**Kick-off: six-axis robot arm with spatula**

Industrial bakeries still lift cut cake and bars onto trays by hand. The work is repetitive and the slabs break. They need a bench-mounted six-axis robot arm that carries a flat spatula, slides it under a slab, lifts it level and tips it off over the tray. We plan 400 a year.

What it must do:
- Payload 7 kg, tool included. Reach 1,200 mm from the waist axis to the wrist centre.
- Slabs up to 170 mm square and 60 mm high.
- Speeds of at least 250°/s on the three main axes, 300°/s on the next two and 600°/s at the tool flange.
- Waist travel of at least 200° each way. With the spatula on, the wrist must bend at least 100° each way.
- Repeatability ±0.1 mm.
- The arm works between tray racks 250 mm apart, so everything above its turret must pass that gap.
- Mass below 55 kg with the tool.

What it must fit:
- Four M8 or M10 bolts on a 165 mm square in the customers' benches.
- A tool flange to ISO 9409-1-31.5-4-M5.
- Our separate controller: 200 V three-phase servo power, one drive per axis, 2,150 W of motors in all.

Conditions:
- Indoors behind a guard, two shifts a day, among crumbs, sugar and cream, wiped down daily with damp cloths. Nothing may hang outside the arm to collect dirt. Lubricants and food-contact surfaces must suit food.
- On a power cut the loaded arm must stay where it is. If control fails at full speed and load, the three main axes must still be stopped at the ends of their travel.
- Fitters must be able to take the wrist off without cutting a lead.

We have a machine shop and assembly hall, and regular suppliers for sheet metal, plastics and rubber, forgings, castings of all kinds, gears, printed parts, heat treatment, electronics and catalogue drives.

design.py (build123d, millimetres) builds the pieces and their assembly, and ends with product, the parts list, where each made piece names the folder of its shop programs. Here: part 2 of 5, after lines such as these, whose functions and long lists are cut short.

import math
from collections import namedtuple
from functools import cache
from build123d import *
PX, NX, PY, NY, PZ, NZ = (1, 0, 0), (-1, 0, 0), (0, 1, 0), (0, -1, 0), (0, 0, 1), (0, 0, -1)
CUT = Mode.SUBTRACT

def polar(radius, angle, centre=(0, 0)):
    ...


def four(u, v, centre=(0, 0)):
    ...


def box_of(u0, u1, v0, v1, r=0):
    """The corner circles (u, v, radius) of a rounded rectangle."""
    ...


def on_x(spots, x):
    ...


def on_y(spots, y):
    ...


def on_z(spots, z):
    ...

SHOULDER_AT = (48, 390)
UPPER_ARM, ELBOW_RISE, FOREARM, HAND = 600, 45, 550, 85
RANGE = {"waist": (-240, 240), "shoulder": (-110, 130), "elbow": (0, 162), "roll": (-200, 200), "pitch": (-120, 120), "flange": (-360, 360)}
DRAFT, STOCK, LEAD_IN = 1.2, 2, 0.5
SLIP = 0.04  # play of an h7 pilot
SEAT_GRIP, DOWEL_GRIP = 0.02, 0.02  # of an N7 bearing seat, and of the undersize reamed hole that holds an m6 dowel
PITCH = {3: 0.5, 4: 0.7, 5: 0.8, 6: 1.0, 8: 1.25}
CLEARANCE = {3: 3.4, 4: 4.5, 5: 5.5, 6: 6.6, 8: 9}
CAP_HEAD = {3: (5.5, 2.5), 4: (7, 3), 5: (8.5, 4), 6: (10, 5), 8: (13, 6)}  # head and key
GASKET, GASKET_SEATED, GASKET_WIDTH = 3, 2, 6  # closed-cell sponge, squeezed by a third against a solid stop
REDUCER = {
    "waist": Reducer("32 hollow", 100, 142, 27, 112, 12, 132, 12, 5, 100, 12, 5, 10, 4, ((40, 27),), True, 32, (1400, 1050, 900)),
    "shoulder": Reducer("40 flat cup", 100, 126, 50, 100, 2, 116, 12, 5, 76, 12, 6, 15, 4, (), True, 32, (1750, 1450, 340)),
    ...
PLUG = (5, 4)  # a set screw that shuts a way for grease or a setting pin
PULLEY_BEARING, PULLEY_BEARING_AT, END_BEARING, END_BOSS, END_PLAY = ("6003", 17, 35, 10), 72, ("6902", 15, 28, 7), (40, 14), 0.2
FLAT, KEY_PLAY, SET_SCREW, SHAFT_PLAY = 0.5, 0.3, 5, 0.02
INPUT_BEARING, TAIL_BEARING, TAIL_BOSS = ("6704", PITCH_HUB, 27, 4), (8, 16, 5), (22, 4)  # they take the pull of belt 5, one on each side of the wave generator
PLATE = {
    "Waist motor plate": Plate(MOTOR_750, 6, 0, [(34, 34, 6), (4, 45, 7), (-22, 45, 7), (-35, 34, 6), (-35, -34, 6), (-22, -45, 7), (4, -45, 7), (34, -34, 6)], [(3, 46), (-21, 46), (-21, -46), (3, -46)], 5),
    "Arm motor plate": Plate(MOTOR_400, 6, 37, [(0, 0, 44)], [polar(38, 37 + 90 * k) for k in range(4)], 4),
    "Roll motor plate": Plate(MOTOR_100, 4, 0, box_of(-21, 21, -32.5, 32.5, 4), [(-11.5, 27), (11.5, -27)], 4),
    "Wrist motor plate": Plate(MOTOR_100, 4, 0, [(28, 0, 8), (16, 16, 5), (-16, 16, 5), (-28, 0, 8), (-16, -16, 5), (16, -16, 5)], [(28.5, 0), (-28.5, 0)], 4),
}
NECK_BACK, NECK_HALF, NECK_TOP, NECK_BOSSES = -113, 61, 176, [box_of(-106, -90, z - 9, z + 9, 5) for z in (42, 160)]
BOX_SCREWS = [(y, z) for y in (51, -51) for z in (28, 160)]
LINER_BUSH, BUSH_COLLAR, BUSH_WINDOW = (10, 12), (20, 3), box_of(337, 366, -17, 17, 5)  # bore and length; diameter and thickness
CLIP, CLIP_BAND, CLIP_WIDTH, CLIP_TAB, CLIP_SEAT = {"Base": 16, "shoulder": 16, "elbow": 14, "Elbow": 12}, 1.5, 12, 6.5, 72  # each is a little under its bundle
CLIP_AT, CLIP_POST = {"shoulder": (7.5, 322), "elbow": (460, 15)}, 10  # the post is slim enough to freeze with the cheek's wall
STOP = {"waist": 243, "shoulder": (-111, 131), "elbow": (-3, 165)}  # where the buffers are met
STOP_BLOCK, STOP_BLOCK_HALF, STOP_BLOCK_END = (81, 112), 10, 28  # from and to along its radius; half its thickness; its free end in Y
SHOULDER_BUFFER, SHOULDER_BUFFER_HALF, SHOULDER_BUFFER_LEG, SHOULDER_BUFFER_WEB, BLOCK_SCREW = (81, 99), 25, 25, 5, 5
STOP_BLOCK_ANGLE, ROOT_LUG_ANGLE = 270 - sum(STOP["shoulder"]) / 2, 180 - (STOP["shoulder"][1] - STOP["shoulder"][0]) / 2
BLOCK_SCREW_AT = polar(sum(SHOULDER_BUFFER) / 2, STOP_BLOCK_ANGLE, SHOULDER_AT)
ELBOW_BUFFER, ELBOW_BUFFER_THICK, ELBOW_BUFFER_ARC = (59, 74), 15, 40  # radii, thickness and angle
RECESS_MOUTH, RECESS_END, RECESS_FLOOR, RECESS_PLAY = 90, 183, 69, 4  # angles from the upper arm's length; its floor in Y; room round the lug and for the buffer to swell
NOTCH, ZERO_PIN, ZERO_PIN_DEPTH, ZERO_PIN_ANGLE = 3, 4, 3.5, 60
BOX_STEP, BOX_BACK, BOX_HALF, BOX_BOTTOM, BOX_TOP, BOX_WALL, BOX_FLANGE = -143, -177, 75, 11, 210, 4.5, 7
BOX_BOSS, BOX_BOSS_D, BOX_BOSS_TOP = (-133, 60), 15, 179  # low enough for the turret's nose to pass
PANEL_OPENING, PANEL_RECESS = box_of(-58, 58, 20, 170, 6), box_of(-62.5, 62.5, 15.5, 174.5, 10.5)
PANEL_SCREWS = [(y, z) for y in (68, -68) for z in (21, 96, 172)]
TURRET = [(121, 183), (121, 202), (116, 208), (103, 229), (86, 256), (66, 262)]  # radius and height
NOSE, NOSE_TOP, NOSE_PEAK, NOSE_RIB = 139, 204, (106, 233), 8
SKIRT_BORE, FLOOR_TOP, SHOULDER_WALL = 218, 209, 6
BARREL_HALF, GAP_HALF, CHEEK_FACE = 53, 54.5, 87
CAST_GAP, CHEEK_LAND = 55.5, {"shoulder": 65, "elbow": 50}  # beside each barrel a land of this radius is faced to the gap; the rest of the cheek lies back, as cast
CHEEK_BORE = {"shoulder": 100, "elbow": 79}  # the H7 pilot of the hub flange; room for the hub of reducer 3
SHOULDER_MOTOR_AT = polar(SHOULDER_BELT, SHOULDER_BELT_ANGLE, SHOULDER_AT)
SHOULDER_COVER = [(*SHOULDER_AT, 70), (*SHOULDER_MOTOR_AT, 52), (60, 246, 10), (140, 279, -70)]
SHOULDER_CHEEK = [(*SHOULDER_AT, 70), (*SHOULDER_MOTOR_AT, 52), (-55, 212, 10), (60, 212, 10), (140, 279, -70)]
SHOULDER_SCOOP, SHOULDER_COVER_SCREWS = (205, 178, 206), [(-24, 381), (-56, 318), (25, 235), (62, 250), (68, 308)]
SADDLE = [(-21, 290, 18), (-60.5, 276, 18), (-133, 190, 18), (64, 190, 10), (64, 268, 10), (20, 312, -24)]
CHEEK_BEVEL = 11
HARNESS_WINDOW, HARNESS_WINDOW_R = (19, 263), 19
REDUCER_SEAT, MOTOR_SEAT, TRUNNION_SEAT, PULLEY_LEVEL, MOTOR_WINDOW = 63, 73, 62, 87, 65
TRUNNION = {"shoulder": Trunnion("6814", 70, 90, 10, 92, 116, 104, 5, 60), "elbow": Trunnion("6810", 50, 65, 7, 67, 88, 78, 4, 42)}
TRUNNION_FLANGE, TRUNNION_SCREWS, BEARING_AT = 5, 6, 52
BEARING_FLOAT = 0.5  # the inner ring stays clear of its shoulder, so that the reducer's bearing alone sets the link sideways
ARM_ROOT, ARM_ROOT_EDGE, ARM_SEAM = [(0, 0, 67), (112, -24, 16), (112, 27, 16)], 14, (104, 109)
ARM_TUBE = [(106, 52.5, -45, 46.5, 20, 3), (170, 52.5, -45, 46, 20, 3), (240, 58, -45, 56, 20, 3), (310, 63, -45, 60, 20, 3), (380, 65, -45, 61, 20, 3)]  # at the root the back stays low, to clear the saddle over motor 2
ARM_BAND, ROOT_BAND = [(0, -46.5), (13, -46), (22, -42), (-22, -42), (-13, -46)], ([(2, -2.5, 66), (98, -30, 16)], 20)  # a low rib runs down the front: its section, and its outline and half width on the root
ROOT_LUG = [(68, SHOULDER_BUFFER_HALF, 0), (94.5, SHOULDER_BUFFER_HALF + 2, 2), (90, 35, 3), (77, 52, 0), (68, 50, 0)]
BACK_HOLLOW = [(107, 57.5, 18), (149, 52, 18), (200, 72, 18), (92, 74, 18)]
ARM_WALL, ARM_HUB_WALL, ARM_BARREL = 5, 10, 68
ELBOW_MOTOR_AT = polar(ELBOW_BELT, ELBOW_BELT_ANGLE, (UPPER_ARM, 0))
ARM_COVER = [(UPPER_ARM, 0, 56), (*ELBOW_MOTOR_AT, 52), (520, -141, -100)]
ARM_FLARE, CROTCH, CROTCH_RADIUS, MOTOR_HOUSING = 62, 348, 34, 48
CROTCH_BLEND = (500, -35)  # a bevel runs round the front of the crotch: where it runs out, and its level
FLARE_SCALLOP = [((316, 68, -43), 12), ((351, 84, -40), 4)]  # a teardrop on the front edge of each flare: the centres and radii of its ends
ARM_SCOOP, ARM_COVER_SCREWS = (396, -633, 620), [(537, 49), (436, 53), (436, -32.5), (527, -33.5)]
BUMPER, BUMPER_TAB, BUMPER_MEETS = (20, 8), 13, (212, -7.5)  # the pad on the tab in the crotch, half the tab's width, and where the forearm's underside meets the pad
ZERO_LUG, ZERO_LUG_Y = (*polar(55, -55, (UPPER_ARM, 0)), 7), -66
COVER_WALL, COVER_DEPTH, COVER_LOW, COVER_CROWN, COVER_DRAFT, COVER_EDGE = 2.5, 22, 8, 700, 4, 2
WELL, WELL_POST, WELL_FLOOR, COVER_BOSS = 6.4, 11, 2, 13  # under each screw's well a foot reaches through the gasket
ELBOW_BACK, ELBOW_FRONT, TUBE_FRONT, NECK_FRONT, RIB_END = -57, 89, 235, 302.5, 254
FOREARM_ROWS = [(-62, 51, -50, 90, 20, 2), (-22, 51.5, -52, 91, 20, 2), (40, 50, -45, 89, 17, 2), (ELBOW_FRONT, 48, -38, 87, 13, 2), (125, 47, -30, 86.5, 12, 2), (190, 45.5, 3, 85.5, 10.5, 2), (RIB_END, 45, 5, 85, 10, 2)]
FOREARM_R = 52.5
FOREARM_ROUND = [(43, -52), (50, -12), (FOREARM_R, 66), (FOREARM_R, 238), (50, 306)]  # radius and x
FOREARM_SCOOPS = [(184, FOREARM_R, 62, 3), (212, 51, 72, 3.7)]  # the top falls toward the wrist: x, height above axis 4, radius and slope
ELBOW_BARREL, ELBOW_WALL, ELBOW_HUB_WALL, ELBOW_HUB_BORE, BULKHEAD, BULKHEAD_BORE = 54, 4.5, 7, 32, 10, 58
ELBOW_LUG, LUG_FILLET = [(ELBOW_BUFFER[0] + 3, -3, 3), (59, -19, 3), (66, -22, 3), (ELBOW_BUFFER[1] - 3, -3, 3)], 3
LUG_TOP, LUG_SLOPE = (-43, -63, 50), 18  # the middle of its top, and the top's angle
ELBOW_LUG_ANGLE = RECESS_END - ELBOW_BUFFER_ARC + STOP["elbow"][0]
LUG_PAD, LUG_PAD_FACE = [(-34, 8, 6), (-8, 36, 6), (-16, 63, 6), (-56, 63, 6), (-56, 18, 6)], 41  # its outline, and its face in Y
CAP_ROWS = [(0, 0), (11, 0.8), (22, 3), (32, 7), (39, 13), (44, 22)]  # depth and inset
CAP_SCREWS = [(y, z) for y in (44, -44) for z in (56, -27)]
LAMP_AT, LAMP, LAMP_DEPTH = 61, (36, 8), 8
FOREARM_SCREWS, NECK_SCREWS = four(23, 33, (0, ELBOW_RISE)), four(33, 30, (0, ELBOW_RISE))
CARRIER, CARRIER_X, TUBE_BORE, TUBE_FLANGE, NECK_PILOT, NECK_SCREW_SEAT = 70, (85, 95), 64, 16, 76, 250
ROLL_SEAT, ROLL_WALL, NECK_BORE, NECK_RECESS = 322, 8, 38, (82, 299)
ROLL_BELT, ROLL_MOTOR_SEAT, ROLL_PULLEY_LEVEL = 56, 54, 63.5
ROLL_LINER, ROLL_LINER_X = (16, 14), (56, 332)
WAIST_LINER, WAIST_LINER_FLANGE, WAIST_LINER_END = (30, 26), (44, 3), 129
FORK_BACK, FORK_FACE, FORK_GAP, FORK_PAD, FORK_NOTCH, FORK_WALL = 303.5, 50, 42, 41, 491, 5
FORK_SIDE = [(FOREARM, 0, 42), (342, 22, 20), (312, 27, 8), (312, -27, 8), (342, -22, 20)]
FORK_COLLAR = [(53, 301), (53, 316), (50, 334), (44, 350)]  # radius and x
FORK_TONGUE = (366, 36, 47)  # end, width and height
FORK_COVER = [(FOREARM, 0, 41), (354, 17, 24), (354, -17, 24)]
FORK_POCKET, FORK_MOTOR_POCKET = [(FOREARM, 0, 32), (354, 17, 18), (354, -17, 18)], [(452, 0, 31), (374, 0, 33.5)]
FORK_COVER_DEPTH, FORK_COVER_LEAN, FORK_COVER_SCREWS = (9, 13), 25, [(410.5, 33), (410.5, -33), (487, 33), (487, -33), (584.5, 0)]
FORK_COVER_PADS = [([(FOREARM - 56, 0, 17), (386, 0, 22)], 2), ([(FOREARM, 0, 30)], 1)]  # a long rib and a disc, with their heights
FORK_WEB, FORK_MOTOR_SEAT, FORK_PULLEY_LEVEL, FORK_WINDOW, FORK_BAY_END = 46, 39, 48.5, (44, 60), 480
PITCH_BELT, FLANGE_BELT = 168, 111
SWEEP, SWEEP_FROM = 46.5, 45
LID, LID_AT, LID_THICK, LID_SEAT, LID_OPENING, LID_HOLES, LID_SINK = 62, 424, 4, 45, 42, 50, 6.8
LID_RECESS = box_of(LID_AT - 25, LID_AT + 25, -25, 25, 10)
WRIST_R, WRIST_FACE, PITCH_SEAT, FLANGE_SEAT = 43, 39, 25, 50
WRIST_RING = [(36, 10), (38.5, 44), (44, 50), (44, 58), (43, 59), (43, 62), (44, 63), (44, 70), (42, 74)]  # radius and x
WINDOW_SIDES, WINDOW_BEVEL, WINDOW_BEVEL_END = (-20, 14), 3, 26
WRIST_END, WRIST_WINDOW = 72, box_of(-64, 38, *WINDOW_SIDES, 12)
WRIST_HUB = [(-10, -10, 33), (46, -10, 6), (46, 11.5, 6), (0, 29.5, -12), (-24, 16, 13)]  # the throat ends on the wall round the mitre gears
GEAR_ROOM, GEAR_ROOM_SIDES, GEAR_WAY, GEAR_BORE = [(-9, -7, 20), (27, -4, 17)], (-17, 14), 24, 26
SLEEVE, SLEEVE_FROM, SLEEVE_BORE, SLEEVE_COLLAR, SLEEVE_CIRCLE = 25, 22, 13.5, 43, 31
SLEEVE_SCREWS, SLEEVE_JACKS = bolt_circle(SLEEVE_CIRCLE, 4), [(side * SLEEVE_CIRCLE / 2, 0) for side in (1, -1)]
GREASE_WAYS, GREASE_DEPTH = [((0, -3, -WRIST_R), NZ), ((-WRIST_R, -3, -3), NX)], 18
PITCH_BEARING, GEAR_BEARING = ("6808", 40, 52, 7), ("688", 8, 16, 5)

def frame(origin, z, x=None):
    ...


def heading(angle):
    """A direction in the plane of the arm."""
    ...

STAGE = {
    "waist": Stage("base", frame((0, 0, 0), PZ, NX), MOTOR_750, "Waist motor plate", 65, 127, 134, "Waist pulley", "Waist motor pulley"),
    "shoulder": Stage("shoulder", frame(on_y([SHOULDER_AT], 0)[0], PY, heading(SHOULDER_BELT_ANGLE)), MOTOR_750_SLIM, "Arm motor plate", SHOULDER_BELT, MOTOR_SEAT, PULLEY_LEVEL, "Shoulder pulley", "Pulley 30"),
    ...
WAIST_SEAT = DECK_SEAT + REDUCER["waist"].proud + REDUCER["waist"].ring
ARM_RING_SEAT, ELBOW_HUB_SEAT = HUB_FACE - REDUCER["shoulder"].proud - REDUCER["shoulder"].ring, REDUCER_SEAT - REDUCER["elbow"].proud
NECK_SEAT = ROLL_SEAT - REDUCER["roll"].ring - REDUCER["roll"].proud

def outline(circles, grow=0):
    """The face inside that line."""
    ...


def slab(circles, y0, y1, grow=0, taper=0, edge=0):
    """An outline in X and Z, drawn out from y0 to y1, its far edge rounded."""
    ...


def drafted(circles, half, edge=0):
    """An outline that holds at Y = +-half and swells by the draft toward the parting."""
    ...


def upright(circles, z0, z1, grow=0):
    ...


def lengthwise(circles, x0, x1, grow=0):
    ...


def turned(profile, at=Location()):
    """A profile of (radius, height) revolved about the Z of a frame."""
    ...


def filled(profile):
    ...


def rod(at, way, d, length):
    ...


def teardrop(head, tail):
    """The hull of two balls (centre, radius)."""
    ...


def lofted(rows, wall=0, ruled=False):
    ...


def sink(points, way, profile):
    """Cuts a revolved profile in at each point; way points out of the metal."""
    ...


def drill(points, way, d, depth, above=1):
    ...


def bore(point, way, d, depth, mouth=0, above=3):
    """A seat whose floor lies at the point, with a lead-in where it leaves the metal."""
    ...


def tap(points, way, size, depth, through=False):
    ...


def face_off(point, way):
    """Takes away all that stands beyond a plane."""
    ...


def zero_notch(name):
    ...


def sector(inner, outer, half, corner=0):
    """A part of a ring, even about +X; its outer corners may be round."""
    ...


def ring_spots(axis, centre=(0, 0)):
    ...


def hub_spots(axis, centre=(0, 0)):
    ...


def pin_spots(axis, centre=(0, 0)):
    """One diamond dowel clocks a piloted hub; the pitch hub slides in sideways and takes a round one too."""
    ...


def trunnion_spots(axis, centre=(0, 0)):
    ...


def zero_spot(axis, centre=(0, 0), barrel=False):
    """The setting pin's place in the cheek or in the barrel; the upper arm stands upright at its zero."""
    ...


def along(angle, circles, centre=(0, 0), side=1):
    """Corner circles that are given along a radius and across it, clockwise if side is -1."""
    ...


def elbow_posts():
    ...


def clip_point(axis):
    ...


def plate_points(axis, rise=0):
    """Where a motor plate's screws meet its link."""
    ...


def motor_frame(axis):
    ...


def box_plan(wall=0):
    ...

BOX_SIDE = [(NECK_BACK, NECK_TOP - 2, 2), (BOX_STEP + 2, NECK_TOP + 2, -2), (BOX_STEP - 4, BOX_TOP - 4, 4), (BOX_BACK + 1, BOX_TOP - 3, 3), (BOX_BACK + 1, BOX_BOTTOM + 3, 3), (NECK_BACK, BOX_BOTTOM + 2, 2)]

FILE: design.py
@cache
def box_skin():
    with BuildPart() as skin:
        add(drafted(BOX_SIDE, BOX_HALF + 1))
        add(upright(box_plan(), 0, BOX_TOP + 10), mode=Mode.INTERSECT)
        x, y = BOX_BOSS
        add(drafted([(x + 4, BOX_BOSS_TOP - 4, 4), (BOX_STEP - 2, BOX_BOSS_TOP - 2, 2), (BOX_STEP - 2, NECK_TOP - 3, 2), (x + 6, NECK_TOP - 3, 2)], y + BOX_BOSS_D / 2, 1.5))
    return skin.part


@cache
def box_room():
    w, back = BOX_WALL, BOX_BACK + BOX_FLANGE
    with BuildPart() as room:
        add(slab([(NECK_BACK - BOX_FLANGE - 2, NECK_TOP - w - 3, 3), (BOX_STEP - w + 3, NECK_TOP - w + 3, -3), (BOX_STEP - w - 3, BOX_TOP - w - 3, 3), (back + 3, BOX_TOP - w - 3, 3),
                  (back + 3, BOX_BOTTOM + w + 3, 3), (NECK_BACK - BOX_FLANGE - 2, BOX_BOTTOM + w + 3, 3)], -BOX_HALF, BOX_HALF))
        add(upright(box_plan(w), 0, BOX_TOP), mode=Mode.INTERSECT)
        add(lengthwise(box_of(-42, 42, 22, NECK_TOP - 12, 8), NECK_BACK - 15, NECK_BACK + 18))
        add([rod(p, PX, 11, 14) for p in on_x(PANEL_SCREWS, BOX_BACK)], mode=CUT)
        add(lengthwise(PANEL_OPENING, BOX_BACK - 18, back + 5))
    return room.part


def make_rear_box():
    with BuildPart() as box:
        add(box_skin())
        add(box_room(), mode=CUT)
        face_off((NECK_BACK, 0, 0), PX)
        face_off((BOX_BACK, 0, 0), NX)
        seats = on_x(BOX_SCREWS, NECK_BACK - BOX_FLANGE + 1.5)
        drill(seats, NX, 11, 0, above=8)
        drill(seats, NX, CLEARANCE[5], BOX_FLANGE)
        add(lengthwise(PANEL_RECESS, BOX_BACK - 1, BOX_BACK + GASKET_SEATED), mode=CUT)
        tap(on_x(PANEL_SCREWS, BOX_BACK), NX, 4, 8.5)
    return box.part


def cheek_pocket(cover, screws, side, floor):
    """The well in a cheek, with a boss at each cover screw."""
    (x, z, r), *rest = cover
    with BuildPart() as pocket:
        add(slab([(x, z, r - STOCK - 1), *rest], side * floor, side * (CHEEK_FACE + 42), -GASKET_WIDTH))
        add([rod(p, (0, side, 0), COVER_BOSS, CHEEK_FACE + STOCK + 1 - floor) for p in on_y(screws, side * (floor - 1))], mode=CUT)
    return pocket.part


def cheek_rooms(axis, centre, cover, screws):
    """Both wells of a two-cheek joint, the motor's pad and window, and the cored bores."""
    motor = motor_frame(axis)
    with BuildPart() as rooms:
        add(cheek_pocket(cover, screws, 1, REDUCER_SEAT + STOCK))
        add(turned(filled([(50, -12), (47, STOCK)]), motor), mode=CUT)
        add(cheek_pocket(cover, screws, -1, TRUNNION_SEAT + STOCK))
        add([rod((x, y - STOCK, z), PY, CLIP_POST, CLIP_SEAT - TRUNNION_SEAT + 1) for x, y, z in clip_point(axis)], mode=CUT)
        half = MOTOR_WINDOW / 2
        add(upright(box_of(-half, half, -half, half, 11), -MOTOR_SEAT - CHEEK_FACE, 8).moved(motor))
        add(rod(on_y([centre], 0)[0], PY, CHEEK_BORE[axis] - 2 * STOCK, REDUCER_SEAT + 8))
        add(rod(on_y([centre], 0)[0], NY, TRUNNION[axis].pilot - 2 * STOCK, TRUNNION_SEAT + 8))
    return rooms.part


def cheek_lands(axis, centre):
    """The two lands as cast, with their stock."""
    return [rod(on_y([centre], side * (GAP_HALF - STOCK))[0], (0, side, 0), 2 * CHEEK_LAND[axis], STOCK + 3) for side in (1, -1)]


def machine_cheeks(axis, centre, cover, screws):
    """Lands, cover faces, reducer seat, motor seat and trunnion seat."""
    unit, trunnion, (x, z) = REDUCER[axis], TRUNNION[axis], centre
    for side, way in ((1, PY), (-1, NY)):
        drill([(x, side * GAP_HALF, z)], way, 2 * CHEEK_LAND[axis] + 2, STOCK + 1, above=0)
        add(slab(cover, side * CHEEK_FACE, side * (CHEEK_FACE + 40), 1), mode=CUT)
        tap(on_y(screws, side * CHEEK_FACE), way, 3, 7.5)
    bore((x, REDUCER_SEAT, z), PY, unit.d, CHEEK_FACE - REDUCER_SEAT)
    bore((x, GAP_HALF - 1, z), PY, CHEEK_BORE[axis], REDUCER_SEAT + 1 - GAP_HALF, above=1)
    tap(on_y(ring_spots(axis, centre), REDUCER_SEAT), PY, unit.ring_screw, 9, through=True)
    drill([motor_frame(axis).position], PY, 93, 0, above=CHEEK_FACE - MOTOR_SEAT + 1)
    tap(plate_points(axis), PY, 4, 8)
    drill([(x, -TRUNNION_SEAT, z)], NY, trunnion.flange + 2, 0, above=4)
    bore((x, 1 - GAP_HALF, z), NY, trunnion.pilot, TRUNNION_SEAT + 1 - GAP_HALF, above=1)
    tap(on_y(trunnion_spots(axis, centre), -TRUNNION_SEAT), NY, trunnion.screw, 8, through=True)
    drill(on_y(zero_spot(axis, centre), -TRUNNION_SEAT), NY, ZERO_PIN, 9)
    drill(clip_point(axis), NY, 16, 0, above=4)
    tap(clip_point(axis), NY, 4, 10)


@cache
def shoulder_skin():
    (rim, bottom), *upper = TURRET
    with BuildPart() as skin:
        add(turned(filled([(rim, bottom - STOCK), *upper])))
        add(upright([(NOSE - 6, 0, 6), (*polar(rim - 41, 30), 40), (60, 0, 5), (*polar(rim - 41, -30), 40)], bottom - STOCK, NOSE_TOP - 1))
        x, z = NOSE_PEAK
        add(Solid.make_loft([Wire.make_polygon(on_z([(NOSE - 5, 0), (97, 68), (97, -68)], NOSE_TOP - 1.5)), Wire.make_polygon(on_z([(x - 3, 0), (x - 17, 46), (x - 17, -46)], z - 2))], True))
        add(drafted([(NOSE - 5, NOSE_TOP - 1.5, 3), (x - 5, z - 1, 3), (x - 5, NOSE_TOP - 1.5, 3)], NOSE_RIB / 2, 1))
        add(drafted(SHOULDER_CHEEK, CHEEK_FACE + STOCK))
    return skin.part


def bevelled_cheeks(cheek):
    """What stays of two cheeks beside the gap: their inner edges are bevelled."""
    return [slab(cheek, side * (GAP_HALF + CHEEK_BEVEL + 4), side * CAST_GAP, 3, 25) for side in (1, -1)]


def saddle_gap():
    """The room between the cheeks in which the upper arm swings."""
    half = GAP_HALF + CHEEK_BEVEL + 1
    with BuildPart() as gap:
        add(slab([(*SHOULDER_AT, 88), (-85, 290, 20), (100, 300, 28)], -half, half))
        add([slab(SADDLE, -half - 1, half + 1), *bevelled_cheeks(SHOULDER_CHEEK), *cheek_lands("shoulder", SHOULDER_AT)], mode=CUT)
        block = along(STOP_BLOCK_ANGLE, box_of(*STOP_BLOCK, -STOP_BLOCK_HALF, STOP_BLOCK_HALF, 3), SHOULDER_AT)
        add([slab(block, side * STOP_BLOCK_END, side * half) for side in (1, -1)], mode=CUT)
    return gap.part


@cache
def shoulder_room():
    (rim, bottom), _, (r1, _), (r, z), (r2, z2), _ = TURRET
    w, unit = SHOULDER_WALL, REDUCER["waist"]
    with BuildPart() as bay:
        add(turned(filled([(r1 - w - 1, FLOOR_TOP - 1), (r - w, z - 2), (r2 - w, z2 - 3)])))
        add(slab(SHOULDER_CHEEK, -REDUCER_SEAT + w, REDUCER_SEAT - w, -w + 1))
        add(slab(box_of(-130, 130, FLOOR_TOP, 310), -120, 120), mode=Mode.INTERSECT)
        add(slab(SADDLE, -120, 120, -w + 1).fuse(rod((0, 0, bottom), PZ, 2 * rim, z2 - 5 - bottom)), mode=Mode.INTERSECT)
        add([slab(SHOULDER_COVER, side * (REDUCER_SEAT - w + 0.5), side * 130, 5) for side in (1, -1)], mode=CUT)
    with BuildPart() as room:
        add(bay.part)
        add(saddle_gap())
        add(cheek_rooms("shoulder", SHOULDER_AT, SHOULDER_COVER, SHOULDER_COVER_SCREWS))
        add(slab([(*HARNESS_WINDOW, HARNESS_WINDOW_R)], -40, -80))  # harness window
        skirt, hub, cored = SKIRT_BORE / 2, unit.d / 2 + 8, WAIST_SEAT - STOCK
        add(turned(filled([(NOSE + 3, bottom - 20), (NOSE + 3, bottom - STOCK), (skirt, bottom - STOCK), (skirt, cored), (skirt - 4, cored + 4), (hub + 4, cored + 4), (hub, cored), (hub, WAIST_SEAT - 10),
                           (unit.d / 2 - STOCK, WAIST_SEAT - 10), (unit.d / 2 - STOCK, cored), (WAIST_LINER[0] / 2, cored), (WAIST_LINER[0] / 2, FLOOR_TOP - 3), (WAIST_LINER[0] / 2 + 4, FLOOR_TOP + 1)])))
    return room.part


def make_shoulder():
    unit = REDUCER["waist"]
    with BuildPart() as shoulder:
        add(shoulder_skin())
        add(shoulder_room(), mode=CUT)
        face_off((0, 0, TURRET[0][1]), NZ)
        bore((0, 0, WAIST_SEAT), NZ, unit.d, 10)
        drill([(0, 0, WAIST_SEAT)], NZ, *WAIST_LINER_FLANGE)
        tap(on_z(ring_spots("waist"), WAIST_SEAT), NZ, unit.ring_screw, FLOOR_TOP + 2 - WAIST_SEAT)
        machine_cheeks("shoulder", SHOULDER_AT, SHOULDER_COVER, SHOULDER_COVER_SCREWS)
        for side in (1, -1):
            seat = on_y([BLOCK_SCREW_AT], side * TRUNNION_SEAT)
            drill(seat, (0, side, 0), CAP_HEAD[BLOCK_SCREW][0] + 2.5, 0, above=5)
            drill(seat, (0, side, 0), CLEARANCE[BLOCK_SCREW], TRUNNION_SEAT - STOP_BLOCK_END + 0.5)
        zero_notch("nose")
    return shoulder.part


def bearing_wall(axis):
    """The thick wall of a barrel round the trunnion's bearing."""
    trunnion = TRUNNION[axis]
    return turned(filled([(trunnion.outer / 2 + 5, BEARING_AT - trunnion.width - 3), (trunnion.outer / 2 + 8, BARREL_HALF + 5)]), frame((0, 0, 0), NY))


def bearing_core(axis, start=0):
    return rod((0, start, 0), NY, TRUNNION[axis].outer - 7, BARREL_HALF + 20 + start)


def machine_barrel(axis, radius, way_to):
    """Both side faces, the bearing's seat and the way in behind it."""
    trunnion = TRUNNION[axis]
    drill([(0, BARREL_HALF, 0)], PY, 2 * radius + 8, 0, above=5)
    drill([(0, -BARREL_HALF, 0)], NY, 2 * radius + 8, 0, above=5)
    bore((0, trunnion.width - BEARING_AT, 0), NY, trunnion.outer - SEAT_GRIP, BARREL_HALF - BEARING_AT + trunnion.width)
    drill([(0, way_to, 0)], NY, trunnion.outer - 4, 0, above=2 * BARREL_HALF)
    drill(on_y(zero_spot(axis, barrel=True), -BARREL_HALF), NY, ZERO_PIN, ZERO_PIN_DEPTH)


# The pad lies square to the forearm when the elbow is folded to its stop; Z points out of the tab.
BUMPER_FRAME = Pos(UPPER_ARM, 0, 0) * Rot(0, STOP["elbow"][1], 0) * Pos(BUMPER_MEETS[0], 0, BUMPER_MEETS[1] - BUMPER[1])


def bumper_tab():
    corners = [(-BUMPER_TAB - 4, -10), (-BUMPER_TAB, 0), (BUMPER_TAB, 0), (BUMPER_TAB + 4, -10)]
    return drafted([(p.X, p.Z, 0) for p in ((BUMPER_FRAME * Pos(-u, 0, v)).position for u, v in corners)], BUMPER_TAB)


def root_lug(side):
    """On the back (1) or the front (-1) of the arm."""
    return along(side * ROOT_LUG_ANGLE, ROOT_LUG, side=-side)


def arm_root():
    return [*drafted(ARM_ROOT, BARREL_HALF - 1, ARM_ROOT_EDGE), *drafted(*ROOT_BAND, 3)]


def back_hollow(wall=0):
    """It is shallowest at the parting, for draft."""
    return [slab(BACK_HOLLOW, side * ARM_TUBE[2][1], 0, wall + 1, DRAFT) for side in (1, -1)]


def buffer_recess(wall=0):
    """The way of the elbow's lug in the far cheek, or the wall round it."""
    inner, outer = ELBOW_BUFFER
    with BuildSketch() as way:
        add(sector(inner - RECESS_PLAY, outer + RECESS_PLAY, (RECESS_END - RECESS_MOUTH) / 2), rotation=(RECESS_END + RECESS_MOUTH) / 2)
        fillet(way.vertices(), RECESS_PLAY)
        if wall:
            offset(amount=wall)
    return Solid.extrude(way.face(), (0, 0, RECESS_FLOOR + wall + 1 - GAP_HALF)).moved(frame((UPPER_ARM, 1 - GAP_HALF, 0), NY))


@cache
def arm_skin():
    elbow, (x, z, r), waist = ARM_COVER
    slope, face = math.tan(math.radians(DRAFT)), CHEEK_FACE + STOCK
    with BuildPart() as skin:
        add(arm_root())
        add(turned(filled([(60, 40), (58, BARREL_HALF + STOCK)]), frame((0, 0, 0), NY)))
        add(slab([(0, 0, ARM_BARREL - 0.5)], 0, BARREL_HALF + STOCK, (BARREL_HALF + STOCK) * slope, DRAFT))
        add(lofted(ARM_TUBE))
        add(lengthwise([(y, z, 0) for y, z in ARM_BAND], ARM_SEAM[1] - 1, CROTCH - 10))
        _, half, z0, z1, r0, crown = ARM_TUBE[0]
        add(lofted([(ARM_SEAM[0] - 3, half - 6, z0 + 4, z1 - 4, r0, crown), (ARM_SEAM[0], half + 0.3, z0 - 2, z1 + 0.5, r0 - 3, crown), (ARM_SEAM[1], half + 0.3, z0 - 2, z1 + 0.5, r0 - 3, crown), (ARM_SEAM[1] + 2, half - 1.5, z0 + 1.5, z1 - 1.5, r0, crown)], ruled=True))
        for side in (1, -1):
            levels = [(0, ARM_FLARE), (ARM_TUBE[-2][1] - 8, ARM_FLARE - 2), (CHEEK_FACE - 2, 1), (face, 0)]
            add(Solid.make_loft([(Plane.XZ.offset(-side * y) * outline([elbow, (x - drop, z + drop / 50, r + drop / 50), waist], (face - y) * slope)).outer_wire() for y, drop in levels], True))
        add(slab([ZERO_LUG], 1 - GAP_HALF, ZERO_LUG_Y, taper=3, edge=1.5))
        add(back_hollow(), mode=CUT)
        scallop = teardrop(*FLARE_SCALLOP)
        add([scallop, scallop.mirror(Plane.XZ)], mode=CUT)
        for side in (1, -1):
            add(drafted(root_lug(side), BARREL_HALF - 0.5))
    return skin.part

@cache
def arm_room():
    (x, z), elbow = ELBOW_MOTOR_AT, ARM_COVER[0][2]
    with BuildPart() as gap:
        add(upright(box_of(CROTCH, UPPER_ARM + 120, -CAST_GAP, CAST_GAP, CROTCH_RADIUS), -80, 85))
        end, level = CROTCH_BLEND
        extrude(Plane.XY.offset(level) * outline(box_of(CROTCH, end, -CAST_GAP, CAST_GAP, CROTCH_RADIUS), -1), 13, dir=NZ, taper=-45)
        add(slab([(x, z, MOTOR_HOUSING), (x - 10, 90, 20), (CROTCH - 30, 90, 20), (CROTCH - 30, z - 28, 10)], -60, 60), mode=CUT)
        add(bumper_tab(), mode=CUT)
        add(slab(box_of(0, UPPER_ARM + 75, -90, 90), -60, 60), mode=Mode.INTERSECT)
        for side in (1, -1):
            bevel = [(elbow - 5, GAP_HALF - 1), (elbow - 5, CAST_GAP), (elbow + 2, GAP_HALF + CHEEK_BEVEL + 3), (elbow + 12, GAP_HALF + CHEEK_BEVEL + 3), (elbow + 12, GAP_HALF - 1)]
            add(turned(bevel, frame((UPPER_ARM, 0, 0), (0, side, 0))) - slab([(UPPER_ARM - 5, 0, 0), (UPPER_ARM - 5, 90, 0), (UPPER_ARM - 100, 90, 0), (UPPER_ARM - 100, -95, 0), (UPPER_ARM - 40, -95, 0)], -80, 80) - slab([ZERO_LUG], -GAP_HALF, -80, 0.5))
        add(buffer_recess())
        add(cheek_lands("elbow", (UPPER_ARM, 0)), mode=CUT)
    with BuildPart() as between_lugs:
        add(slab(root_lug(-1), -STOP_BLOCK_END, STOP_BLOCK_END, 12))
        add(slab(box_of(0, ARM_SEAM[0] - 4, -120, 0), -60, 60), mode=Mode.INTERSECT)
        add([*arm_root(), slab([(0, 0, ARM_BARREL + 2)], -60, 60)], mode=CUT)
    with BuildPart() as room:
        add([slab(ARM_ROOT[:1] + [(104, -22, 17), (104, 25, 17)], 0, side * (BARREL_HALF - 7), -ARM_WALL, edge=ARM_ROOT_EDGE - ARM_WALL + 1) for side in (1, -1)])
        add(lofted([(96, *ARM_TUBE[0][1:]), *ARM_TUBE[1:-1], (CROTCH - 2 * ARM_WALL - 1, *ARM_TUBE[-2][1:])], ARM_WALL + 0.5))
        add(back_hollow(ARM_WALL), mode=CUT)
        add([bearing_wall("shoulder"), rod((0, ARM_RING_SEAT - ARM_HUB_WALL, 0), PY, 2 * ARM_BARREL, BARREL_HALF + 20), rod((0, ARM_RING_SEAT, 0), NY, *END_BOSS)], mode=CUT)
        add([slab(root_lug(edge), side * (STOP_BLOCK_END - 2), side * BARREL_HALF, 3) for edge in (1, -1) for side in (1, -1)], mode=CUT)
        add([bearing_core("shoulder", -30), rod((0, ARM_RING_SEAT + STOCK, 0), PY, REDUCER["shoulder"].d - 2 * STOCK, BARREL_HALF + 25), between_lugs.part])
        add(slab([(x, z, MOTOR_HOUSING - ARM_WALL), (CROTCH - 25, z - 5, 32)], -GAP_HALF - 2, GAP_HALF + 2))
        add(gap.part)
        add(cheek_rooms("elbow", (UPPER_ARM, 0), ARM_COVER, ARM_COVER_SCREWS) - buffer_recess(ARM_WALL))
        add(rod((x, -40, z), NY, 2 * (MOTOR_HOUSING - ARM_WALL) - 1, 30))  # harness window
    return room.part


def make_upper_arm():
    unit, (_, _, outer, width) = REDUCER["shoulder"], END_BEARING
    with BuildPart() as arm:
        add(arm_skin())
        add(arm_room(), mode=CUT)
        machine_barrel("shoulder", ARM_ROOT[0][2], TRUNNION["shoulder"].width - BEARING_AT + 8)
        bore((0, ARM_RING_SEAT, 0), PY, unit.d, BARREL_HALF - ARM_RING_SEAT)
        tap(on_y(ring_spots("shoulder"), ARM_RING_SEAT), PY, unit.ring_screw, ARM_HUB_WALL + 2 * PITCH[unit.ring_screw], through=True)
        bore((0, ARM_RING_SEAT - width, 0), PY, outer - SEAT_GRIP, width)
        drill([(0, ARM_RING_SEAT - width, 0)], PY, outer - 4, 1)
        machine_cheeks("elbow", (UPPER_ARM, 0), ARM_COVER, ARM_COVER_SCREWS)
    return arm.part


ROLL_AXIS = frame((0, 0, ELBOW_RISE), PX)


@cache
def forearm_form():
    """The outside of elbow housing, tube and neck: a tapering box whose corners run on as ribs along a round."""
    with BuildPart() as form:
        add(turned(filled(FOREARM_ROUND), ROLL_AXIS))
        for x, high, radius, slope in FOREARM_SCOOPS:
            way = Vector(heading(-slope))
            add(Solid.make_cylinder(radius, 450, Plane(Vector(x, 0, ELBOW_RISE + high - radius) - way * 300, PY, way)), mode=Mode.INTERSECT)
        add(lofted(FOREARM_ROWS, ruled=True))
    return form.part


def forearm_length(x0, x1):
    """That outside between two machined faces, with their stock."""
    return forearm_form() & lengthwise(box_of(-70, 70, -70, 120), x0 - STOCK, x1 + STOCK)


def end_print(x, way, circles=box_of(-58, 58, -58, 104, 20)):
    """The core print that forms an end face."""
    return lengthwise(circles, x + way * STOCK, x + way * 20)


def elbow_lug():
    with BuildPart() as lug:
        add(slab(along(ELBOW_LUG_ANGLE, ELBOW_LUG), -LUG_PAD_FACE, -RECESS_FLOOR, (CAST_GAP - LUG_PAD_FACE) * math.tan(math.radians(DRAFT)), DRAFT))
        face_off(LUG_TOP, (0, *polar(1, 180 - LUG_SLOPE)))
    return lug.part


@cache
def elbow_skin():
    with BuildPart() as skin:
        add(forearm_length(ELBOW_BACK, ELBOW_FRONT))
        add(drafted([(0, 0, ELBOW_BARREL)], BARREL_HALF + STOCK))
        add(elbow_lug())
        fillet(skin.edges(Select.NEW), LUG_FILLET)
    return skin.part


@cache
def elbow_room():
    wall, unit, seat = ELBOW_FRONT - BULKHEAD, REDUCER["elbow"], ELBOW_HUB_SEAT
    with BuildPart() as room:
        add(lofted(FOREARM_ROWS[:4], ELBOW_WALL, ruled=True))
        add(turned(filled([(r - ELBOW_WALL, x) for r, x in FOREARM_ROUND[:4]]), ROLL_AXIS))
        face_off((wall - 1, 0, 0), PX)
        hub_wall = [(unit.hub_circle / 2 + 8, seat - ELBOW_HUB_WALL - STOCK), (unit.hub / 2 + 7, seat - 3), (unit.hub / 2 + 7, BARREL_HALF + 5)]
        add([turned(filled(hub_wall), frame((0, 0, 0), PY)), bearing_wall("elbow")], mode=CUT)
        add([rod((x + 4 - STOCK, y, z), PX, 13, 30) for x, y, z in plate_points("roll")], mode=CUT)
        add([rod((x - STOCK, y, z), PX, 11, wall + 1 - x + STOCK) for x, y, z in elbow_posts()], mode=CUT)
        add([rod(p, PX, COVER_BOSS, 22) for p in on_x(CAP_SCREWS, ELBOW_BACK - 8)], mode=CUT)
        add(slab(LUG_PAD, -LUG_PAD_FACE, -BARREL_HALF), mode=CUT)
        add([rod((0, 0, 0), PY, ELBOW_HUB_BORE, BARREL_HALF), rod((0, seat + STOCK, 0), PY, unit.hub - 2 * STOCK, 26), bearing_core("elbow")])
        add(rod((wall - 5, 0, ELBOW_RISE), PX, BULKHEAD_BORE, 25))
        add([end_print(ELBOW_BACK, -1), end_print(ELBOW_FRONT, 1)])
    return room.part


LAMP_SLOT = [(LAMP_AT, side * (LAMP[0] - LAMP[1]) / 2, LAMP[1] / 2) for side in (1, -1)]
LAMP_SEAT = ELBOW_RISE + FOREARM_R - 5


def make_elbow_housing():
    plate, unit, seat, wall = PLATE["Roll motor plate"], REDUCER["elbow"], ELBOW_HUB_SEAT, ELBOW_HUB_WALL
    with BuildPart() as elbow:
        add(elbow_skin())
        add(elbow_room(), mode=CUT)
        face_off((ELBOW_BACK, 0, 0), NX)
        face_off((ELBOW_FRONT, 0, 0), PX)
        machine_barrel("elbow", ELBOW_BARREL, seat - wall)
        bore((0, seat, 0), PY, unit.hub, BARREL_HALF - seat)
        drill(on_y(hub_spots("elbow"), seat), PY, CLEARANCE[unit.hub_screw], wall + 3)
        drill(on_y(pin_spots("elbow"), seat), PY, unit.pin - DOWEL_GRIP, wall + 3)
        drill([(0, seat, 0)], PY, ELBOW_HUB_BORE + 2 * STOCK, wall + 3)  # cut with the bearing's seat; the hub's seat is clocked to it
        bore((CARRIER_X[0] - BEARING_FLOAT, 0, ELBOW_RISE), PX, CARRIER, ELBOW_FRONT - CARRIER_X[0] + BEARING_FLOAT)
        drill(on_x(FOREARM_SCREWS, ELBOW_FRONT), PX, CLEARANCE[5], BULKHEAD + 2)
        drill(on_x(FOREARM_SCREWS, ELBOW_FRONT - BULKHEAD), NX, 10.5, 0, above=130)
        drill(plate_points("roll", plate.thick), NX, 16, 0, above=4)
        tap(plate_points("roll", plate.thick), NX, plate.screw, ELBOW_FRONT + 1 - ROLL_MOTOR_SEAT - plate.thick, through=True)
        drill(elbow_posts(), NX, 12, 0, above=4)
        tap(elbow_posts(), NX, 4, 9.5)
        tap(on_x(CAP_SCREWS, ELBOW_BACK), NX, 3, 7.5)
        add(upright(LAMP_SLOT, LAMP_SEAT - LAMP_DEPTH, LAMP_SEAT + 10), mode=CUT)
    return elbow.part


@cache
def tube_skin():
    return forearm_length(ELBOW_FRONT, TUBE_FRONT)


@cache
def tube_room():
    r, x0, x1 = FOREARM_R - ELBOW_WALL, ELBOW_FRONT + TUBE_FLANGE, TUBE_FRONT - TUBE_FLANGE
    with BuildPart() as room:
        add(turned(filled([(TUBE_BORE / 2, ELBOW_FRONT - 5), (TUBE_BORE / 2, x0 - 5), (r, x0 + 6), (r, FOREARM_SCOOPS[0][0]), (r - 2, x1 - 4), (NECK_PILOT / 2 - STOCK, x1 + 4), (NECK_PILOT / 2 - STOCK, TUBE_FRONT + 5)]), ROLL_AXIS))
        add(lofted([(x0, 42, -21, 40, 10, 1), (FOREARM_ROWS[4][0], 41, -18, 40, 10, 1), (168, 39, 4, 40, 10, 1)], ruled=True))  # the floor follows the skin's knee and is thickest at the flange, which feeds it
        add([end_print(ELBOW_FRONT, -1), end_print(TUBE_FRONT, 1)])
    return room.part


def make_forearm_tube():
    with BuildPart() as tube:
        add(tube_skin())
        add(tube_room(), mode=CUT)
        face_off((ELBOW_FRONT, 0, 0), NX)
        face_off((TUBE_FRONT, 0, 0), PX)
        bore((CARRIER_X[1], 0, ELBOW_RISE), NX, CARRIER, CARRIER_X[1] - ELBOW_FRONT)
        bore((TUBE_FRONT - 5, 0, ELBOW_RISE), PX, NECK_PILOT, 5)
        tap(on_x(FOREARM_SCREWS, ELBOW_FRONT), NX, 5, 11.5)
        tap(on_x(NECK_SCREWS, TUBE_FRONT), PX, 4, 11.5)
    return tube.part


@cache
def neck_skin():
    return forearm_length(TUBE_FRONT - 4, NECK_FRONT)


@cache
def neck_room():
    r, wide, wall, hub, (recess, level) = TUBE_BORE / 2 + 1, FOREARM_R - 10, NECK_SEAT - ROLL_WALL - STOCK, REDUCER["roll"].hub / 2 - STOCK, NECK_RECESS
    with BuildPart() as room:
        add(turned(filled([(r, TUBE_FRONT - 10), (r, TUBE_FRONT + 4), (wide + 2, TUBE_FRONT + 12), (wide, wall + 1), (r + 3, wall + 1), (r, wall), (NECK_BORE / 2, wall), (NECK_BORE / 2, NECK_SEAT + STOCK),
                           (hub, NECK_SEAT + STOCK), (hub, level + STOCK), (recess / 2 - STOCK, level + STOCK), (recess / 2 - STOCK, NECK_FRONT + 5)]), ROLL_AXIS))
        add([rod(p, PX, 16, wall + 2 - TUBE_FRONT) for p in on_x(NECK_SCREWS, TUBE_FRONT)], mode=CUT)
        add([end_print(TUBE_FRONT - 4, -1), end_print(NECK_FRONT, 1)])
    return room.part


def make_neck():
    unit, centre = REDUCER["roll"], (0, ELBOW_RISE)
    with BuildPart() as neck:
        add(neck_skin())
        add(neck_room(), mode=CUT)
        face_off((NECK_FRONT, 0, 0), PX)
        spigot = (NECK_PILOT - SLIP) / 2
        add(turned([(0, TUBE_FRONT - 10), (0, TUBE_FRONT - 4), (spigot - LEAD_IN, TUBE_FRONT - 4), (spigot, TUBE_FRONT - 4 + LEAD_IN), (spigot, TUBE_FRONT), (80, TUBE_FRONT), (80, TUBE_FRONT - 10)], ROLL_AXIS), mode=CUT)
        drill([(NECK_RECESS[1], *centre)], PX, NECK_RECESS[0], 0, above=8)
        bore((NECK_SEAT, *centre), PX, unit.hub, NECK_RECESS[1] - NECK_SEAT)
        drill([(NECK_SEAT - ROLL_WALL, *centre)], NX, TUBE_BORE, 0, above=5)
        drill(on_x(hub_spots("roll", centre), NECK_SEAT), PX, CLEARANCE[unit.hub_screw], ROLL_WALL + 1)
        drill(on_x(pin_spots("roll", centre), NECK_SEAT), PX, unit.pin - DOWEL_GRIP, ROLL_WALL + 1)
        drill(on_x(NECK_SCREWS, NECK_SCREW_SEAT), PX, 8, 0, above=60)
        drill(on_x(NECK_SCREWS, NECK_SCREW_SEAT), PX, CLEARANCE[4], 20)
        zero_notch("neck")
    return neck.part


LID_SQUARE = box_of(LID_AT - LID / 2, LID_AT + LID / 2, -LID / 2, LID / 2, 4)
LID_SCREWS = four(LID_HOLES / 2, LID_HOLES / 2, (LID_AT, 0))


@cache
def fork_skin():
    axis, (collar, _) = frame((0, 0, 0), PX), FORK_COLLAR[0]
    with BuildPart() as skin:
        add(drafted(FORK_SIDE, FORK_FACE + STOCK, 3))
        add(turned(filled([(collar + 1, FORK_BACK), (collar + 17, 326), (collar + 17, FOREARM + 60)]), axis), mode=Mode.INTERSECT)
        add(turned(filled(FORK_COLLAR), axis))
        end, wide, high = FORK_TONGUE
        add(drafted([(end - 1, high - 2, 1), (FORK_COLLAR[2][1], high - 1, 1), (FORK_COLLAR[2][1], 35, 1), (end, 35, 1)], wide / 2))
        add(drafted(box_of(LID_AT - LID / 2, LID_AT + LID / 2, 30, LID_SEAT + 1.5, 1), LID / 2))
    return skin.part


@cache
def fork_room():
    inner, high = FORK_MOTOR_SEAT - FORK_WALL - 1, FORK_SIDE[0][2] - FORK_WALL + 1
    with BuildPart() as gap:
        add(upright(box_of(FORK_NOTCH, FOREARM + 80, -FORK_GAP, FORK_GAP, 12), -60, 60))
        add([rod((FOREARM, side * (FORK_PAD - 1), 0), (0, side, 0), 66, 5) for side in (1, -1)], mode=CUT)
        for angle in RANGE["pitch"]:
            add(turned(filled([(SWEEP - 5, SWEEP_FROM - 3), (SWEEP, SWEEP_FROM + 2), (SWEEP, 72), (SWEEP + 12, 92)]), frame((FOREARM, 0, 0), heading(angle * 1.02), PY)))
    with BuildPart() as room:
        add(lengthwise(box_of(-inner, inner, -high, high, 5), ROLL_SEAT + 10, FORK_BAY_END - 21))
        add(slab([(FORK_BAY_END - 14, 20, 5), (FORK_BAY_END - 30, 20, 5), (FORK_BAY_END - 30, -20, 5), (FORK_BAY_END - 14, -20, 5), (FORK_BAY_END, 0, 5)], -inner + 1, inner - 1))
        for side in (1, -1):
            with BuildPart(mode=Mode.PRIVATE) as pocket:
                add(slab(FORK_POCKET, side * (FORK_WEB + STOCK), side * (FORK_FACE + 18)))
                add(slab(FORK_MOTOR_POCKET, side * (FORK_MOTOR_SEAT + 1.5), side * (FORK_FACE + 1)))
                add([rod(p, (0, side, 0), WELL_POST, FORK_FACE + STOCK - FORK_MOTOR_SEAT) for p in on_y(FORK_COVER_SCREWS[:4], side * FORK_MOTOR_SEAT)], mode=CUT)
            add(pocket.part)
        for belt in (PITCH_BELT, FLANGE_BELT):
            (w, h), x = FORK_WINDOW, FOREARM - belt
            add(slab(box_of(x - w / 2, x + w / 2, -h / 2, h / 2, 3), -FORK_FACE, FORK_FACE))
        add(slab(BUSH_WINDOW, 0, -FORK_FACE))
        add([rod(p, PZ, 9, 4) for p in on_z(LID_SCREWS, high - 3)], mode=CUT)
        add(upright(box_of(LID_AT - LID_OPENING / 2, LID_AT + LID_OPENING / 2, -LID_OPENING / 2, LID_OPENING / 2, 6), 20, LID_SEAT + 16))
        add(rod((FORK_BACK - 5, 0, 0), PX, REDUCER["roll"].d - 2 * STOCK, ROLL_SEAT - STOCK - FORK_BACK + 5))
        add(end_print(FORK_BACK - 0.5, -1, [(0, 0, 58)]))
        add(gap.part)
    return room.part


def make_wrist_fork():
    roll, pitch, centre = REDUCER["roll"], REDUCER["pitch"], (FOREARM, 0)
    with BuildPart() as fork:
        add(fork_skin())
        add(fork_room(), mode=CUT)
        face_off((FORK_BACK, 0, 0), NX)
        bore((ROLL_SEAT, 0, 0), NX, roll.d, ROLL_SEAT - FORK_BACK)
        tap(on_x(ring_spots("roll"), ROLL_SEAT), NX, roll.ring_screw, 11, through=True)
        drill([(ROLL_SEAT, 0, 0)], NX, ROLL_LINER[0] + 0.1, 11)
        add(upright(box_of(FOREARM - 40, FOREARM + 50, -FORK_PAD, FORK_PAD), -50, 50), mode=CUT)
        for side, way, axis in ((1, PY, "pitch"), (-1, NY, "flange")):
            add(slab(FORK_COVER, side * FORK_FACE, side * (FORK_FACE + 10), 6), mode=CUT)
            tap(on_y(FORK_COVER_SCREWS, side * FORK_FACE), way, 3, 5)
            add(slab(fork_plate_seat(axis), side * FORK_MOTOR_SEAT, side * FORK_FACE), mode=CUT)
            tap(plate_points(axis), way, 4, 10)
        drill([(FOREARM, FORK_WEB, 0)], PY, 62, 0, above=5)
        bore((FOREARM, FORK_WEB - INPUT_BEARING[3], 0), PY, INPUT_BEARING[2] - SEAT_GRIP, INPUT_BEARING[3])
        drill([(FOREARM, FORK_WEB, 0)], PY, INPUT_BEARING[2] - 2, 6)
        drill(on_y(hub_spots("pitch", centre), FORK_WEB), PY, CLEARANCE[pitch.hub_screw], 6)
        drill(on_y(pin_spots("pitch", centre), FORK_WEB), PY, pitch.pin - DOWEL_GRIP, 6)
        bore((FOREARM, 1 - FORK_PAD, 0), NY, PITCH_BEARING[2] + SHAFT_PLAY, FORK_WEB + STOCK + 1 - FORK_PAD)
        add(upright(LID_SQUARE, LID_SEAT, LID_SEAT + 5, 6), mode=CUT)
        add(upright(LID_RECESS, LID_SEAT - GASKET_SEATED, LID_SEAT + 1), mode=CUT)
        tap(on_z(LID_SCREWS, LID_SEAT), PZ, 3, 5)
        zero_notch("collar")
        zero_notch("tine")
    return fork.part


def fork_plate_seat(axis):
    x = FOREARM - STAGE[axis].centres
    return [(x + 28, 0, 10.5), (x + 17, 16, 7), (x - 17, 16, 7), (x - 28, 0, 10.5), (x - 17, -16, 7), (x + 17, -16, 7)]


@cache
def wrist_skin():
    with BuildPart() as skin:
        side = WRIST_FACE + STOCK
        add(turned(filled([(WRIST_R - 11, -side), (WRIST_R - 4, -32), (WRIST_R - 0.5, -22), (WRIST_R, 0), (WRIST_R - 0.9, side)]), frame((0, 0, 0), PY)))
        add(turned(filled(WRIST_RING), frame((0, 0, 0), PX)))
    return skin.part


@cache
def wrist_room():
    with BuildPart() as window:
        add(upright(WRIST_WINDOW, 2, WRIST_R + 14))
        (near, far), low, high = WINDOW_SIDES, WRIST_R - WINDOW_BEVEL - 1.5, WINDOW_BEVEL + 1
        bevel = turned([(low, near + 1), (WRIST_R + 0.5, near - high), (WRIST_R + 0.5, far + high), (low, far - 1)], frame((0, 0, 0), PY))
        add(bevel & upright(box_of(-2 * WRIST_R, WINDOW_BEVEL_END, -WRIST_FACE, WRIST_FACE), 2, WRIST_R + 1))
        add(slab(WRIST_HUB, -30, 30), mode=CUT)
    with BuildPart() as room:
        add(window.part)
        add(rod((FLANGE_SEAT + STOCK, 0, 0), PX, REDUCER["flange"].d - 2 * STOCK, 30))
        add(end_print(WRIST_END, 1, [(0, 0, 46)]))
        add(rod((0, PITCH_SEAT + STOCK, 0), PY, REDUCER["pitch"].d - 3 * STOCK, 30))
        add([slab(GEAR_ROOM, *GEAR_ROOM_SIDES), slab(GEAR_ROOM[:1], 0, PITCH_SEAT + 5), rod((GEAR_ROOM[1][0], 0, 0), PX, GEAR_WAY - 2 * STOCK, 30)])
    return room.part


def make_wrist_body():
    pitch, flange = REDUCER["pitch"], REDUCER["flange"]
    with BuildPart() as wrist:
        add(wrist_skin())
        add(wrist_room(), mode=CUT)
        face_off((WRIST_END, 0, 0), PX)
        drill([(0, WRIST_FACE, 0)], PY, 2 * WRIST_R + 3, 0, above=8)
        drill([(0, -WRIST_FACE, 0)], NY, 2 * WRIST_R + 3, 0, above=8)
        bore((0, PITCH_SEAT, 0), PY, pitch.d, WRIST_FACE - PITCH_SEAT)
        tap(on_y(ring_spots("pitch"), PITCH_SEAT), PY, pitch.ring_screw, 6)
        bore((FLANGE_SEAT, 0, 0), PX, flange.d, WRIST_END - FLANGE_SEAT)
        tap(on_x(ring_spots("flange"), FLANGE_SEAT), PX, flange.ring_screw, 6)
        drill([(FLANGE_SEAT, 0, 0)], PX, GEAR_WAY, FLANGE_SEAT - GEAR_ROOM[1][0])
        bore((0, GEAR_ROOM_SIDES[0] + 1, 0), NY, SLEEVE, WRIST_FACE + GEAR_ROOM_SIDES[0] + 1)
        drill([(0, PITCH_SEAT, 0)], PY, GEAR_BORE, PITCH_SEAT - GEAR_ROOM_SIDES[0])
        tap(on_y(SLEEVE_SCREWS, -WRIST_FACE), NY, 3, 7.5)
        for point, way in GREASE_WAYS:
            tap([point], way, PLUG[0], GREASE_DEPTH, through=True)
        zero_notch("wrist side")
        zero_notch("wrist end")
    return wrist.part


# ======== Moulded covers ========

Cover = namedtuple("Cover", "outline ridge screws face depth scoop lean pads", defaults=[()])
COVER = {
    "shoulder": Cover(SHOULDER_COVER, (SHOULDER_AT, SHOULDER_MOTOR_AT), SHOULDER_COVER_SCREWS, CHEEK_FACE, (COVER_DEPTH, COVER_DEPTH), SHOULDER_SCOOP, COVER_DRAFT),
    "arm": Cover(ARM_COVER, ((UPPER_ARM, 0), ELBOW_MOTOR_AT), ARM_COVER_SCREWS, CHEEK_FACE, (COVER_DEPTH - 2, COVER_DEPTH), ARM_SCOOP, COVER_DRAFT + 2),
    "fork": Cover(FORK_COVER, ((FOREARM, 0), (FOREARM - PITCH_BELT, 0)), FORK_COVER_SCREWS, FORK_FACE, FORK_COVER_DEPTH, None, FORK_COVER_LEAN, FORK_COVER_PADS),
}


@cache
def cover_form(name, wall=0):
    """A crowned belt hood standing on Y = 0, lower where it is scooped; with a wall, the room under it."""
    cover = COVER[name]
    (x0, z0), (x1, z1) = cover.ridge
    (first, last), high = cover.depth, max(cover.depth) + 3
    along = Vector(x1 - x0, last - first, z1 - z0).normalized()
    crown = Plane(Vector(x0, first - COVER_CROWN, z0) - along * 150, along.cross(Vector(PY)), along)

    def hood(circles, rise):
        return slab(circles, 0, high, -wall / math.cos(math.radians(cover.lean)), cover.lean) & Solid.make_cylinder(COVER_CROWN + rise - wall, 600, crown)

    with BuildPart() as form:
        add(hood(cover.outline, 0))
        if not wall:
            fillet(form.faces().sort_by(Axis.Y)[-1].edges(), COVER_EDGE)
        for pad in cover.pads:
            add(hood(*pad))
        if cover.scoop:
            x, z, r = cover.scoop
            add(turned(filled([(r - 4 + wall, COVER_LOW - wall), (r + 1 + wall, high + 2)]), frame((x, 0, z), PY, (0.8, 0, -0.6))), mode=CUT)
    return form.part


def well_profile(depth):
    return [(WELL / 2 + depth * 0.012, depth), (WELL / 2, WELL_FLOOR), (CLEARANCE[3] / 2, WELL_FLOOR), (CLEARANCE[3] / 2, -GASKET_SEATED)]


def feet(points, way):
    """They stand on the casting and set the gasket's squeeze."""
    return [rod(point, -Vector(way), WELL, GASKET_SEATED) for point in points]


def post_profile(depth):
    return [(WELL_POST / 2, -1), (WELL_POST / 2 + depth * 0.015, depth)]


@cache
def cover_room(name):
    cover = COVER[name]
    with BuildPart() as room:
        add(cover_form(name, COVER_WALL))
        sink(on_y(cover.screws, 0), PY, post_profile(max(cover.depth) + 3))
    return room.part


def make_cover(name, side=1):
    cover = COVER[name]
    with BuildPart() as shell:
        add(cover_form(name))
        add(cover_room(name), mode=CUT)
        add(feet(on_y(cover.screws, 0), PY))
        sink(on_y(cover.screws, 0), PY, well_profile(max(cover.depth) + 3))
        if side < 0:
            mirror(about=Plane.XZ, mode=Mode.REPLACE)
    return shell.part


@cache
def cap_form(wall=0):
    """The elbow's dome, standing on X = 0."""
    _, half, z0, z1, r, crown = FOREARM_ROWS[0]
    rows = CAP_ROWS[:-1] + [(CAP_ROWS[-1][0] - wall, CAP_ROWS[-1][1] - wall)]
    return lofted([(-depth, half - inset * 0.8, z0 + inset * 1.2, z1 - inset * 0.8, r + inset * 0.3, crown + inset * 0.1) for depth, inset in rows], wall * 1.1)


@cache
def cap_room():
    with BuildPart() as room:
        add(cap_form(COVER_WALL))
        sink(on_x(CAP_SCREWS, 0), NX, post_profile(CAP_ROWS[-1][0] + 2))
    return room.part


def make_elbow_cap():
    with BuildPart() as cap:
        add(cap_form())
        add(cap_room(), mode=CUT)
        add(feet(on_x(CAP_SCREWS, 0), NX))
        sink(on_x(CAP_SCREWS, 0), NX, well_profile(CAP_ROWS[-1][0] + 2))
    return cap.part

# ======== Sheet pieces ========

def bent_strip(corner, leg_x, leg_z, y0, y1, thick, radius):
    """An angle of sheet across Y; corner is its outer corner, the legs are signed lengths."""
    (x, z), sx, sz = corner, math.copysign(thick, leg_x), math.copysign(thick, leg_z)
    with BuildPart() as strip:
        with BuildSketch(Plane.XZ.offset(-y1)) as sketch:
            with BuildLine():
                Polyline((x, z), (x + leg_x, z), (x + leg_x, z + sz), (x + sx, z + sz), (x + sx, z + leg_z), (x, z + leg_z), close=True)
            make_face()
            fillet(sketch.vertices().sort_by_distance((x + sx, z + sz, 0))[0], radius)
            fillet(sketch.vertices().sort_by_distance((x, z, 0))[0], radius + thick)
        extrude(amount=y1 - y0)
    return strip.part
